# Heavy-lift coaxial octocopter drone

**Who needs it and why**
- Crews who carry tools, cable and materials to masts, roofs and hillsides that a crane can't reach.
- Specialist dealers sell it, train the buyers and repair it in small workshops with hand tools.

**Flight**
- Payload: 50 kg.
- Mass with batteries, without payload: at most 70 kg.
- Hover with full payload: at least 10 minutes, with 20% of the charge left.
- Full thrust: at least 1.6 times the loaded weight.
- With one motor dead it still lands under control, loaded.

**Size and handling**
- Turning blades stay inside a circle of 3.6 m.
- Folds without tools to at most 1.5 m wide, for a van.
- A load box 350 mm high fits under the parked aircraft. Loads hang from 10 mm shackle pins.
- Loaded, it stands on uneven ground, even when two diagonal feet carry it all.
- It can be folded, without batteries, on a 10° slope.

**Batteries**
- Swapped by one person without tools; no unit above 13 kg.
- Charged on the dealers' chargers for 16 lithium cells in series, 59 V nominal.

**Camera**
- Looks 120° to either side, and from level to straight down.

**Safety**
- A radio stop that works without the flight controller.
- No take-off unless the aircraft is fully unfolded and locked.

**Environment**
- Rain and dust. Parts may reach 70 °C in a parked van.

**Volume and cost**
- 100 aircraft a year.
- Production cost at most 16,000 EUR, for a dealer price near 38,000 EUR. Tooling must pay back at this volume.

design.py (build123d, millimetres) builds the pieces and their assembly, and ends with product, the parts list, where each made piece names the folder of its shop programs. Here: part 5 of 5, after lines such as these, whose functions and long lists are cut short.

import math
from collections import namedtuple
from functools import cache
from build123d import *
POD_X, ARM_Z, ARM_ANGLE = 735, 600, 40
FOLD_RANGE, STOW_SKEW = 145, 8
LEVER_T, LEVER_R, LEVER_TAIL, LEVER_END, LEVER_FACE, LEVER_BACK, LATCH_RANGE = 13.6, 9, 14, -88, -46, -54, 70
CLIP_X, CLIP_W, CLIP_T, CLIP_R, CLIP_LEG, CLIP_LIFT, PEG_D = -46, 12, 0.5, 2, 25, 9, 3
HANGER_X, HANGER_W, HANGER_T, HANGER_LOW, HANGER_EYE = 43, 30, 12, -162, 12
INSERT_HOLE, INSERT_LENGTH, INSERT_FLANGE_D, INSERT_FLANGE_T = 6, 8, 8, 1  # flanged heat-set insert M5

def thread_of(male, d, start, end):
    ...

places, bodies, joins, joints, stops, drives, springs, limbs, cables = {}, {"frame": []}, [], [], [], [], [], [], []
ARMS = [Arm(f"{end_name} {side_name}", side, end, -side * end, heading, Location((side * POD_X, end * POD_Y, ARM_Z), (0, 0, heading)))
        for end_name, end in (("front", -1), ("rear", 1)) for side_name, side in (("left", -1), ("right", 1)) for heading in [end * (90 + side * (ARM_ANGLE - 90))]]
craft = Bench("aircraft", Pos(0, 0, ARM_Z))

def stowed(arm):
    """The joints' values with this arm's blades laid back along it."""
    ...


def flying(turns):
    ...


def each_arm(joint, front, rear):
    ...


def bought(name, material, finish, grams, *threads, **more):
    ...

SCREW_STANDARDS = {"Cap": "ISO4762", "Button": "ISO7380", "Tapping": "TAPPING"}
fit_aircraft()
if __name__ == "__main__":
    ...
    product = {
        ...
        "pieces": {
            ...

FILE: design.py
            "Clinch nut M6": {"bought": "CLINCH M6"},
            "Insert": bought("knurled heat-set insert M5 x 8 for a 6 hole, with flange 8 x 1", "brass C360", "brass", 1, thread_of(False, 5, (0, 0, 0), (0, 0, -INSERT_LENGTH))),
            **{name: {"bought": f"{SCREW_STANDARDS[name.split()[0]]} {name.split()[-1]}", "finish": "blackened steel"} for name in places if name.split()[0] in SCREW_STANDARDS},
        },
        "bodies": bodies,
        # Screws in metal that have no locknut are set with thread-locker, which is not listed as a join
        # The dowels and the latch pegs stand upright in through holes, and are pressed in with retaining compound, which is not listed as a join either
        "joins": joins,
        # The dowel holes are drilled and reamed at assembly, through the pieces as they are screwed together; these then stay a set.
        "tolerances": {"together": [["Front root", "Root clamp"], ["Rear root", "Root clamp"], ["Arm hinge", "Hinge cheek"]]},
        # Each fold has its whole range alone; front and rear arms meet if all four take it. The front arms are folded first and unfolded last: so it stands on a slope of 11 degrees, even without packs.
        "joints": joints,
        "stops": stops,
        "springs": springs,
        "limbs": limbs,
        # With 50 kg the rotors hover at 2,560 rpm and 8 to 9 N m; at 16 N m they lift 2,350 N, 1.9 times the weight.
        "drives": drives,
        "tools": [{"on": "Payload hanger-1", "at": [0, 0, ARM_Z + HANGER_LOW], "payload_kg": 50}],
        "balances": True,
        # 59 V: two 16S packs in parallel, each switched, fused and protected in its own 600 A module; 350 A in hover with 50 kg, 1,020 A for seconds at 53 V.
        #   Each module reads its 16 cells and their thermistors and reports through the socket's signal pins (J16, J17). In flight it warns, and opens only on a short or the stop.
        #   On switching on, it charges the controllers' capacitors through 4.7 ohm before its main stage closes.
        #   Straps, plug, socket and 35 mm2 leads carry the current to the two tinned bars. Every lead ends there in a crimped lug on a screw of its own.
        #   Eight rotor motors: each has a 150 A fuse on the plus bar, a pair of 12 mm2 leads, a 150 A controller in its pod and three 10 mm2 phase leads. They have no brakes or encoders.
        # 12 V, 2.3 A: two 5 A converters, each behind a 3 A fuse at the bar.
        #   Flight rail, from either converter through a diode; the left one (J1) feeds nothing else. J15 flight controller; J11 radio, behind a fuse and a limiting resistor.
        #   Lamps, from the right converter (J2), fused 1.1 A: J3 to J6 lamp boards, J12 and J13 nose lights.
        #   Sensors, from the right converter, fused 1.5 A: J8 gimbal driver (pan and tilt motors, their encoders, the camera), J9 radar, J3 to J6 the folds' lock switches.
        # 5 V, 0.2 A: from a fused and limited regulator on the flight rail to the GNSS receiver (J10, serial). Four coaxial pigtails reach the antennas' SMA jacks.
        # Commands reach each controller by two ways. Its own PWM wire comes from J14. The motors' CAN line comes from J7, runs out and back through each arm's eight-core cable
        #   in turn (11 m, stubs under 0.1 m) and has 120 ohm at both ends. Packs, gimbal and radar share a second CAN line, 500 kbit/s, terminated in the two pack sockets.
        #   The controllers' inputs are isolated from their supply, so no motor current returns through the signal ground.
        # Stop: disarming by either way, or the radio's stop output, which is wired past the flight controller and opens both packs. It arms only with both packs on and four latches shut.
        # Signal plugs, cable ties and the cores of sheathed cables are not drawn, nor the gimbal's encoder leads and the camera's video lead to the radio
        "cables": cables,
        "order": craft.steps,
        "show": [
            {"move": {**flying(3), "camera pan": 80, "camera tilt": 45}, "seconds": 1.5, "steady": True},
            {"move": {**flying(6), "camera pan": -80, "camera tilt": 85}, "seconds": 1.5, "steady": True},
            {"move": {**{name: value + flying(7).get(name, 0) for arm in ARMS for name, value in stowed(arm).items()}, "camera pan": 0, "camera tilt": 0,
                      **each_arm("catch", CLIP_LIFT, CLIP_LIFT)}, "seconds": 1},
            {"move": each_arm("latch", LATCH_RANGE, LATCH_RANGE), "seconds": 0.5},
            {"move": {**each_arm("fold", FOLD_RANGE, 0), **each_arm("catch", 0, 0)}, "seconds": 1.2},
            {"move": each_arm("fold", FOLD_RANGE, 110), "seconds": 1},
        ],
        "carries": [{"on": [f"Payload hanger-{k}" for k in (1, 2, 3, 4)], "newtons": 500}],
        "spec": {
            "grams": 70000,
            "volts": 59,
            "loads": [{"on": f"Hub-{k}", "newtons": thrust, "way": [0, 0, 1]} for k, thrust in ((1, 340), (2, 250))],  # full thrust of one pod's upper and lower rotor
        },
    }
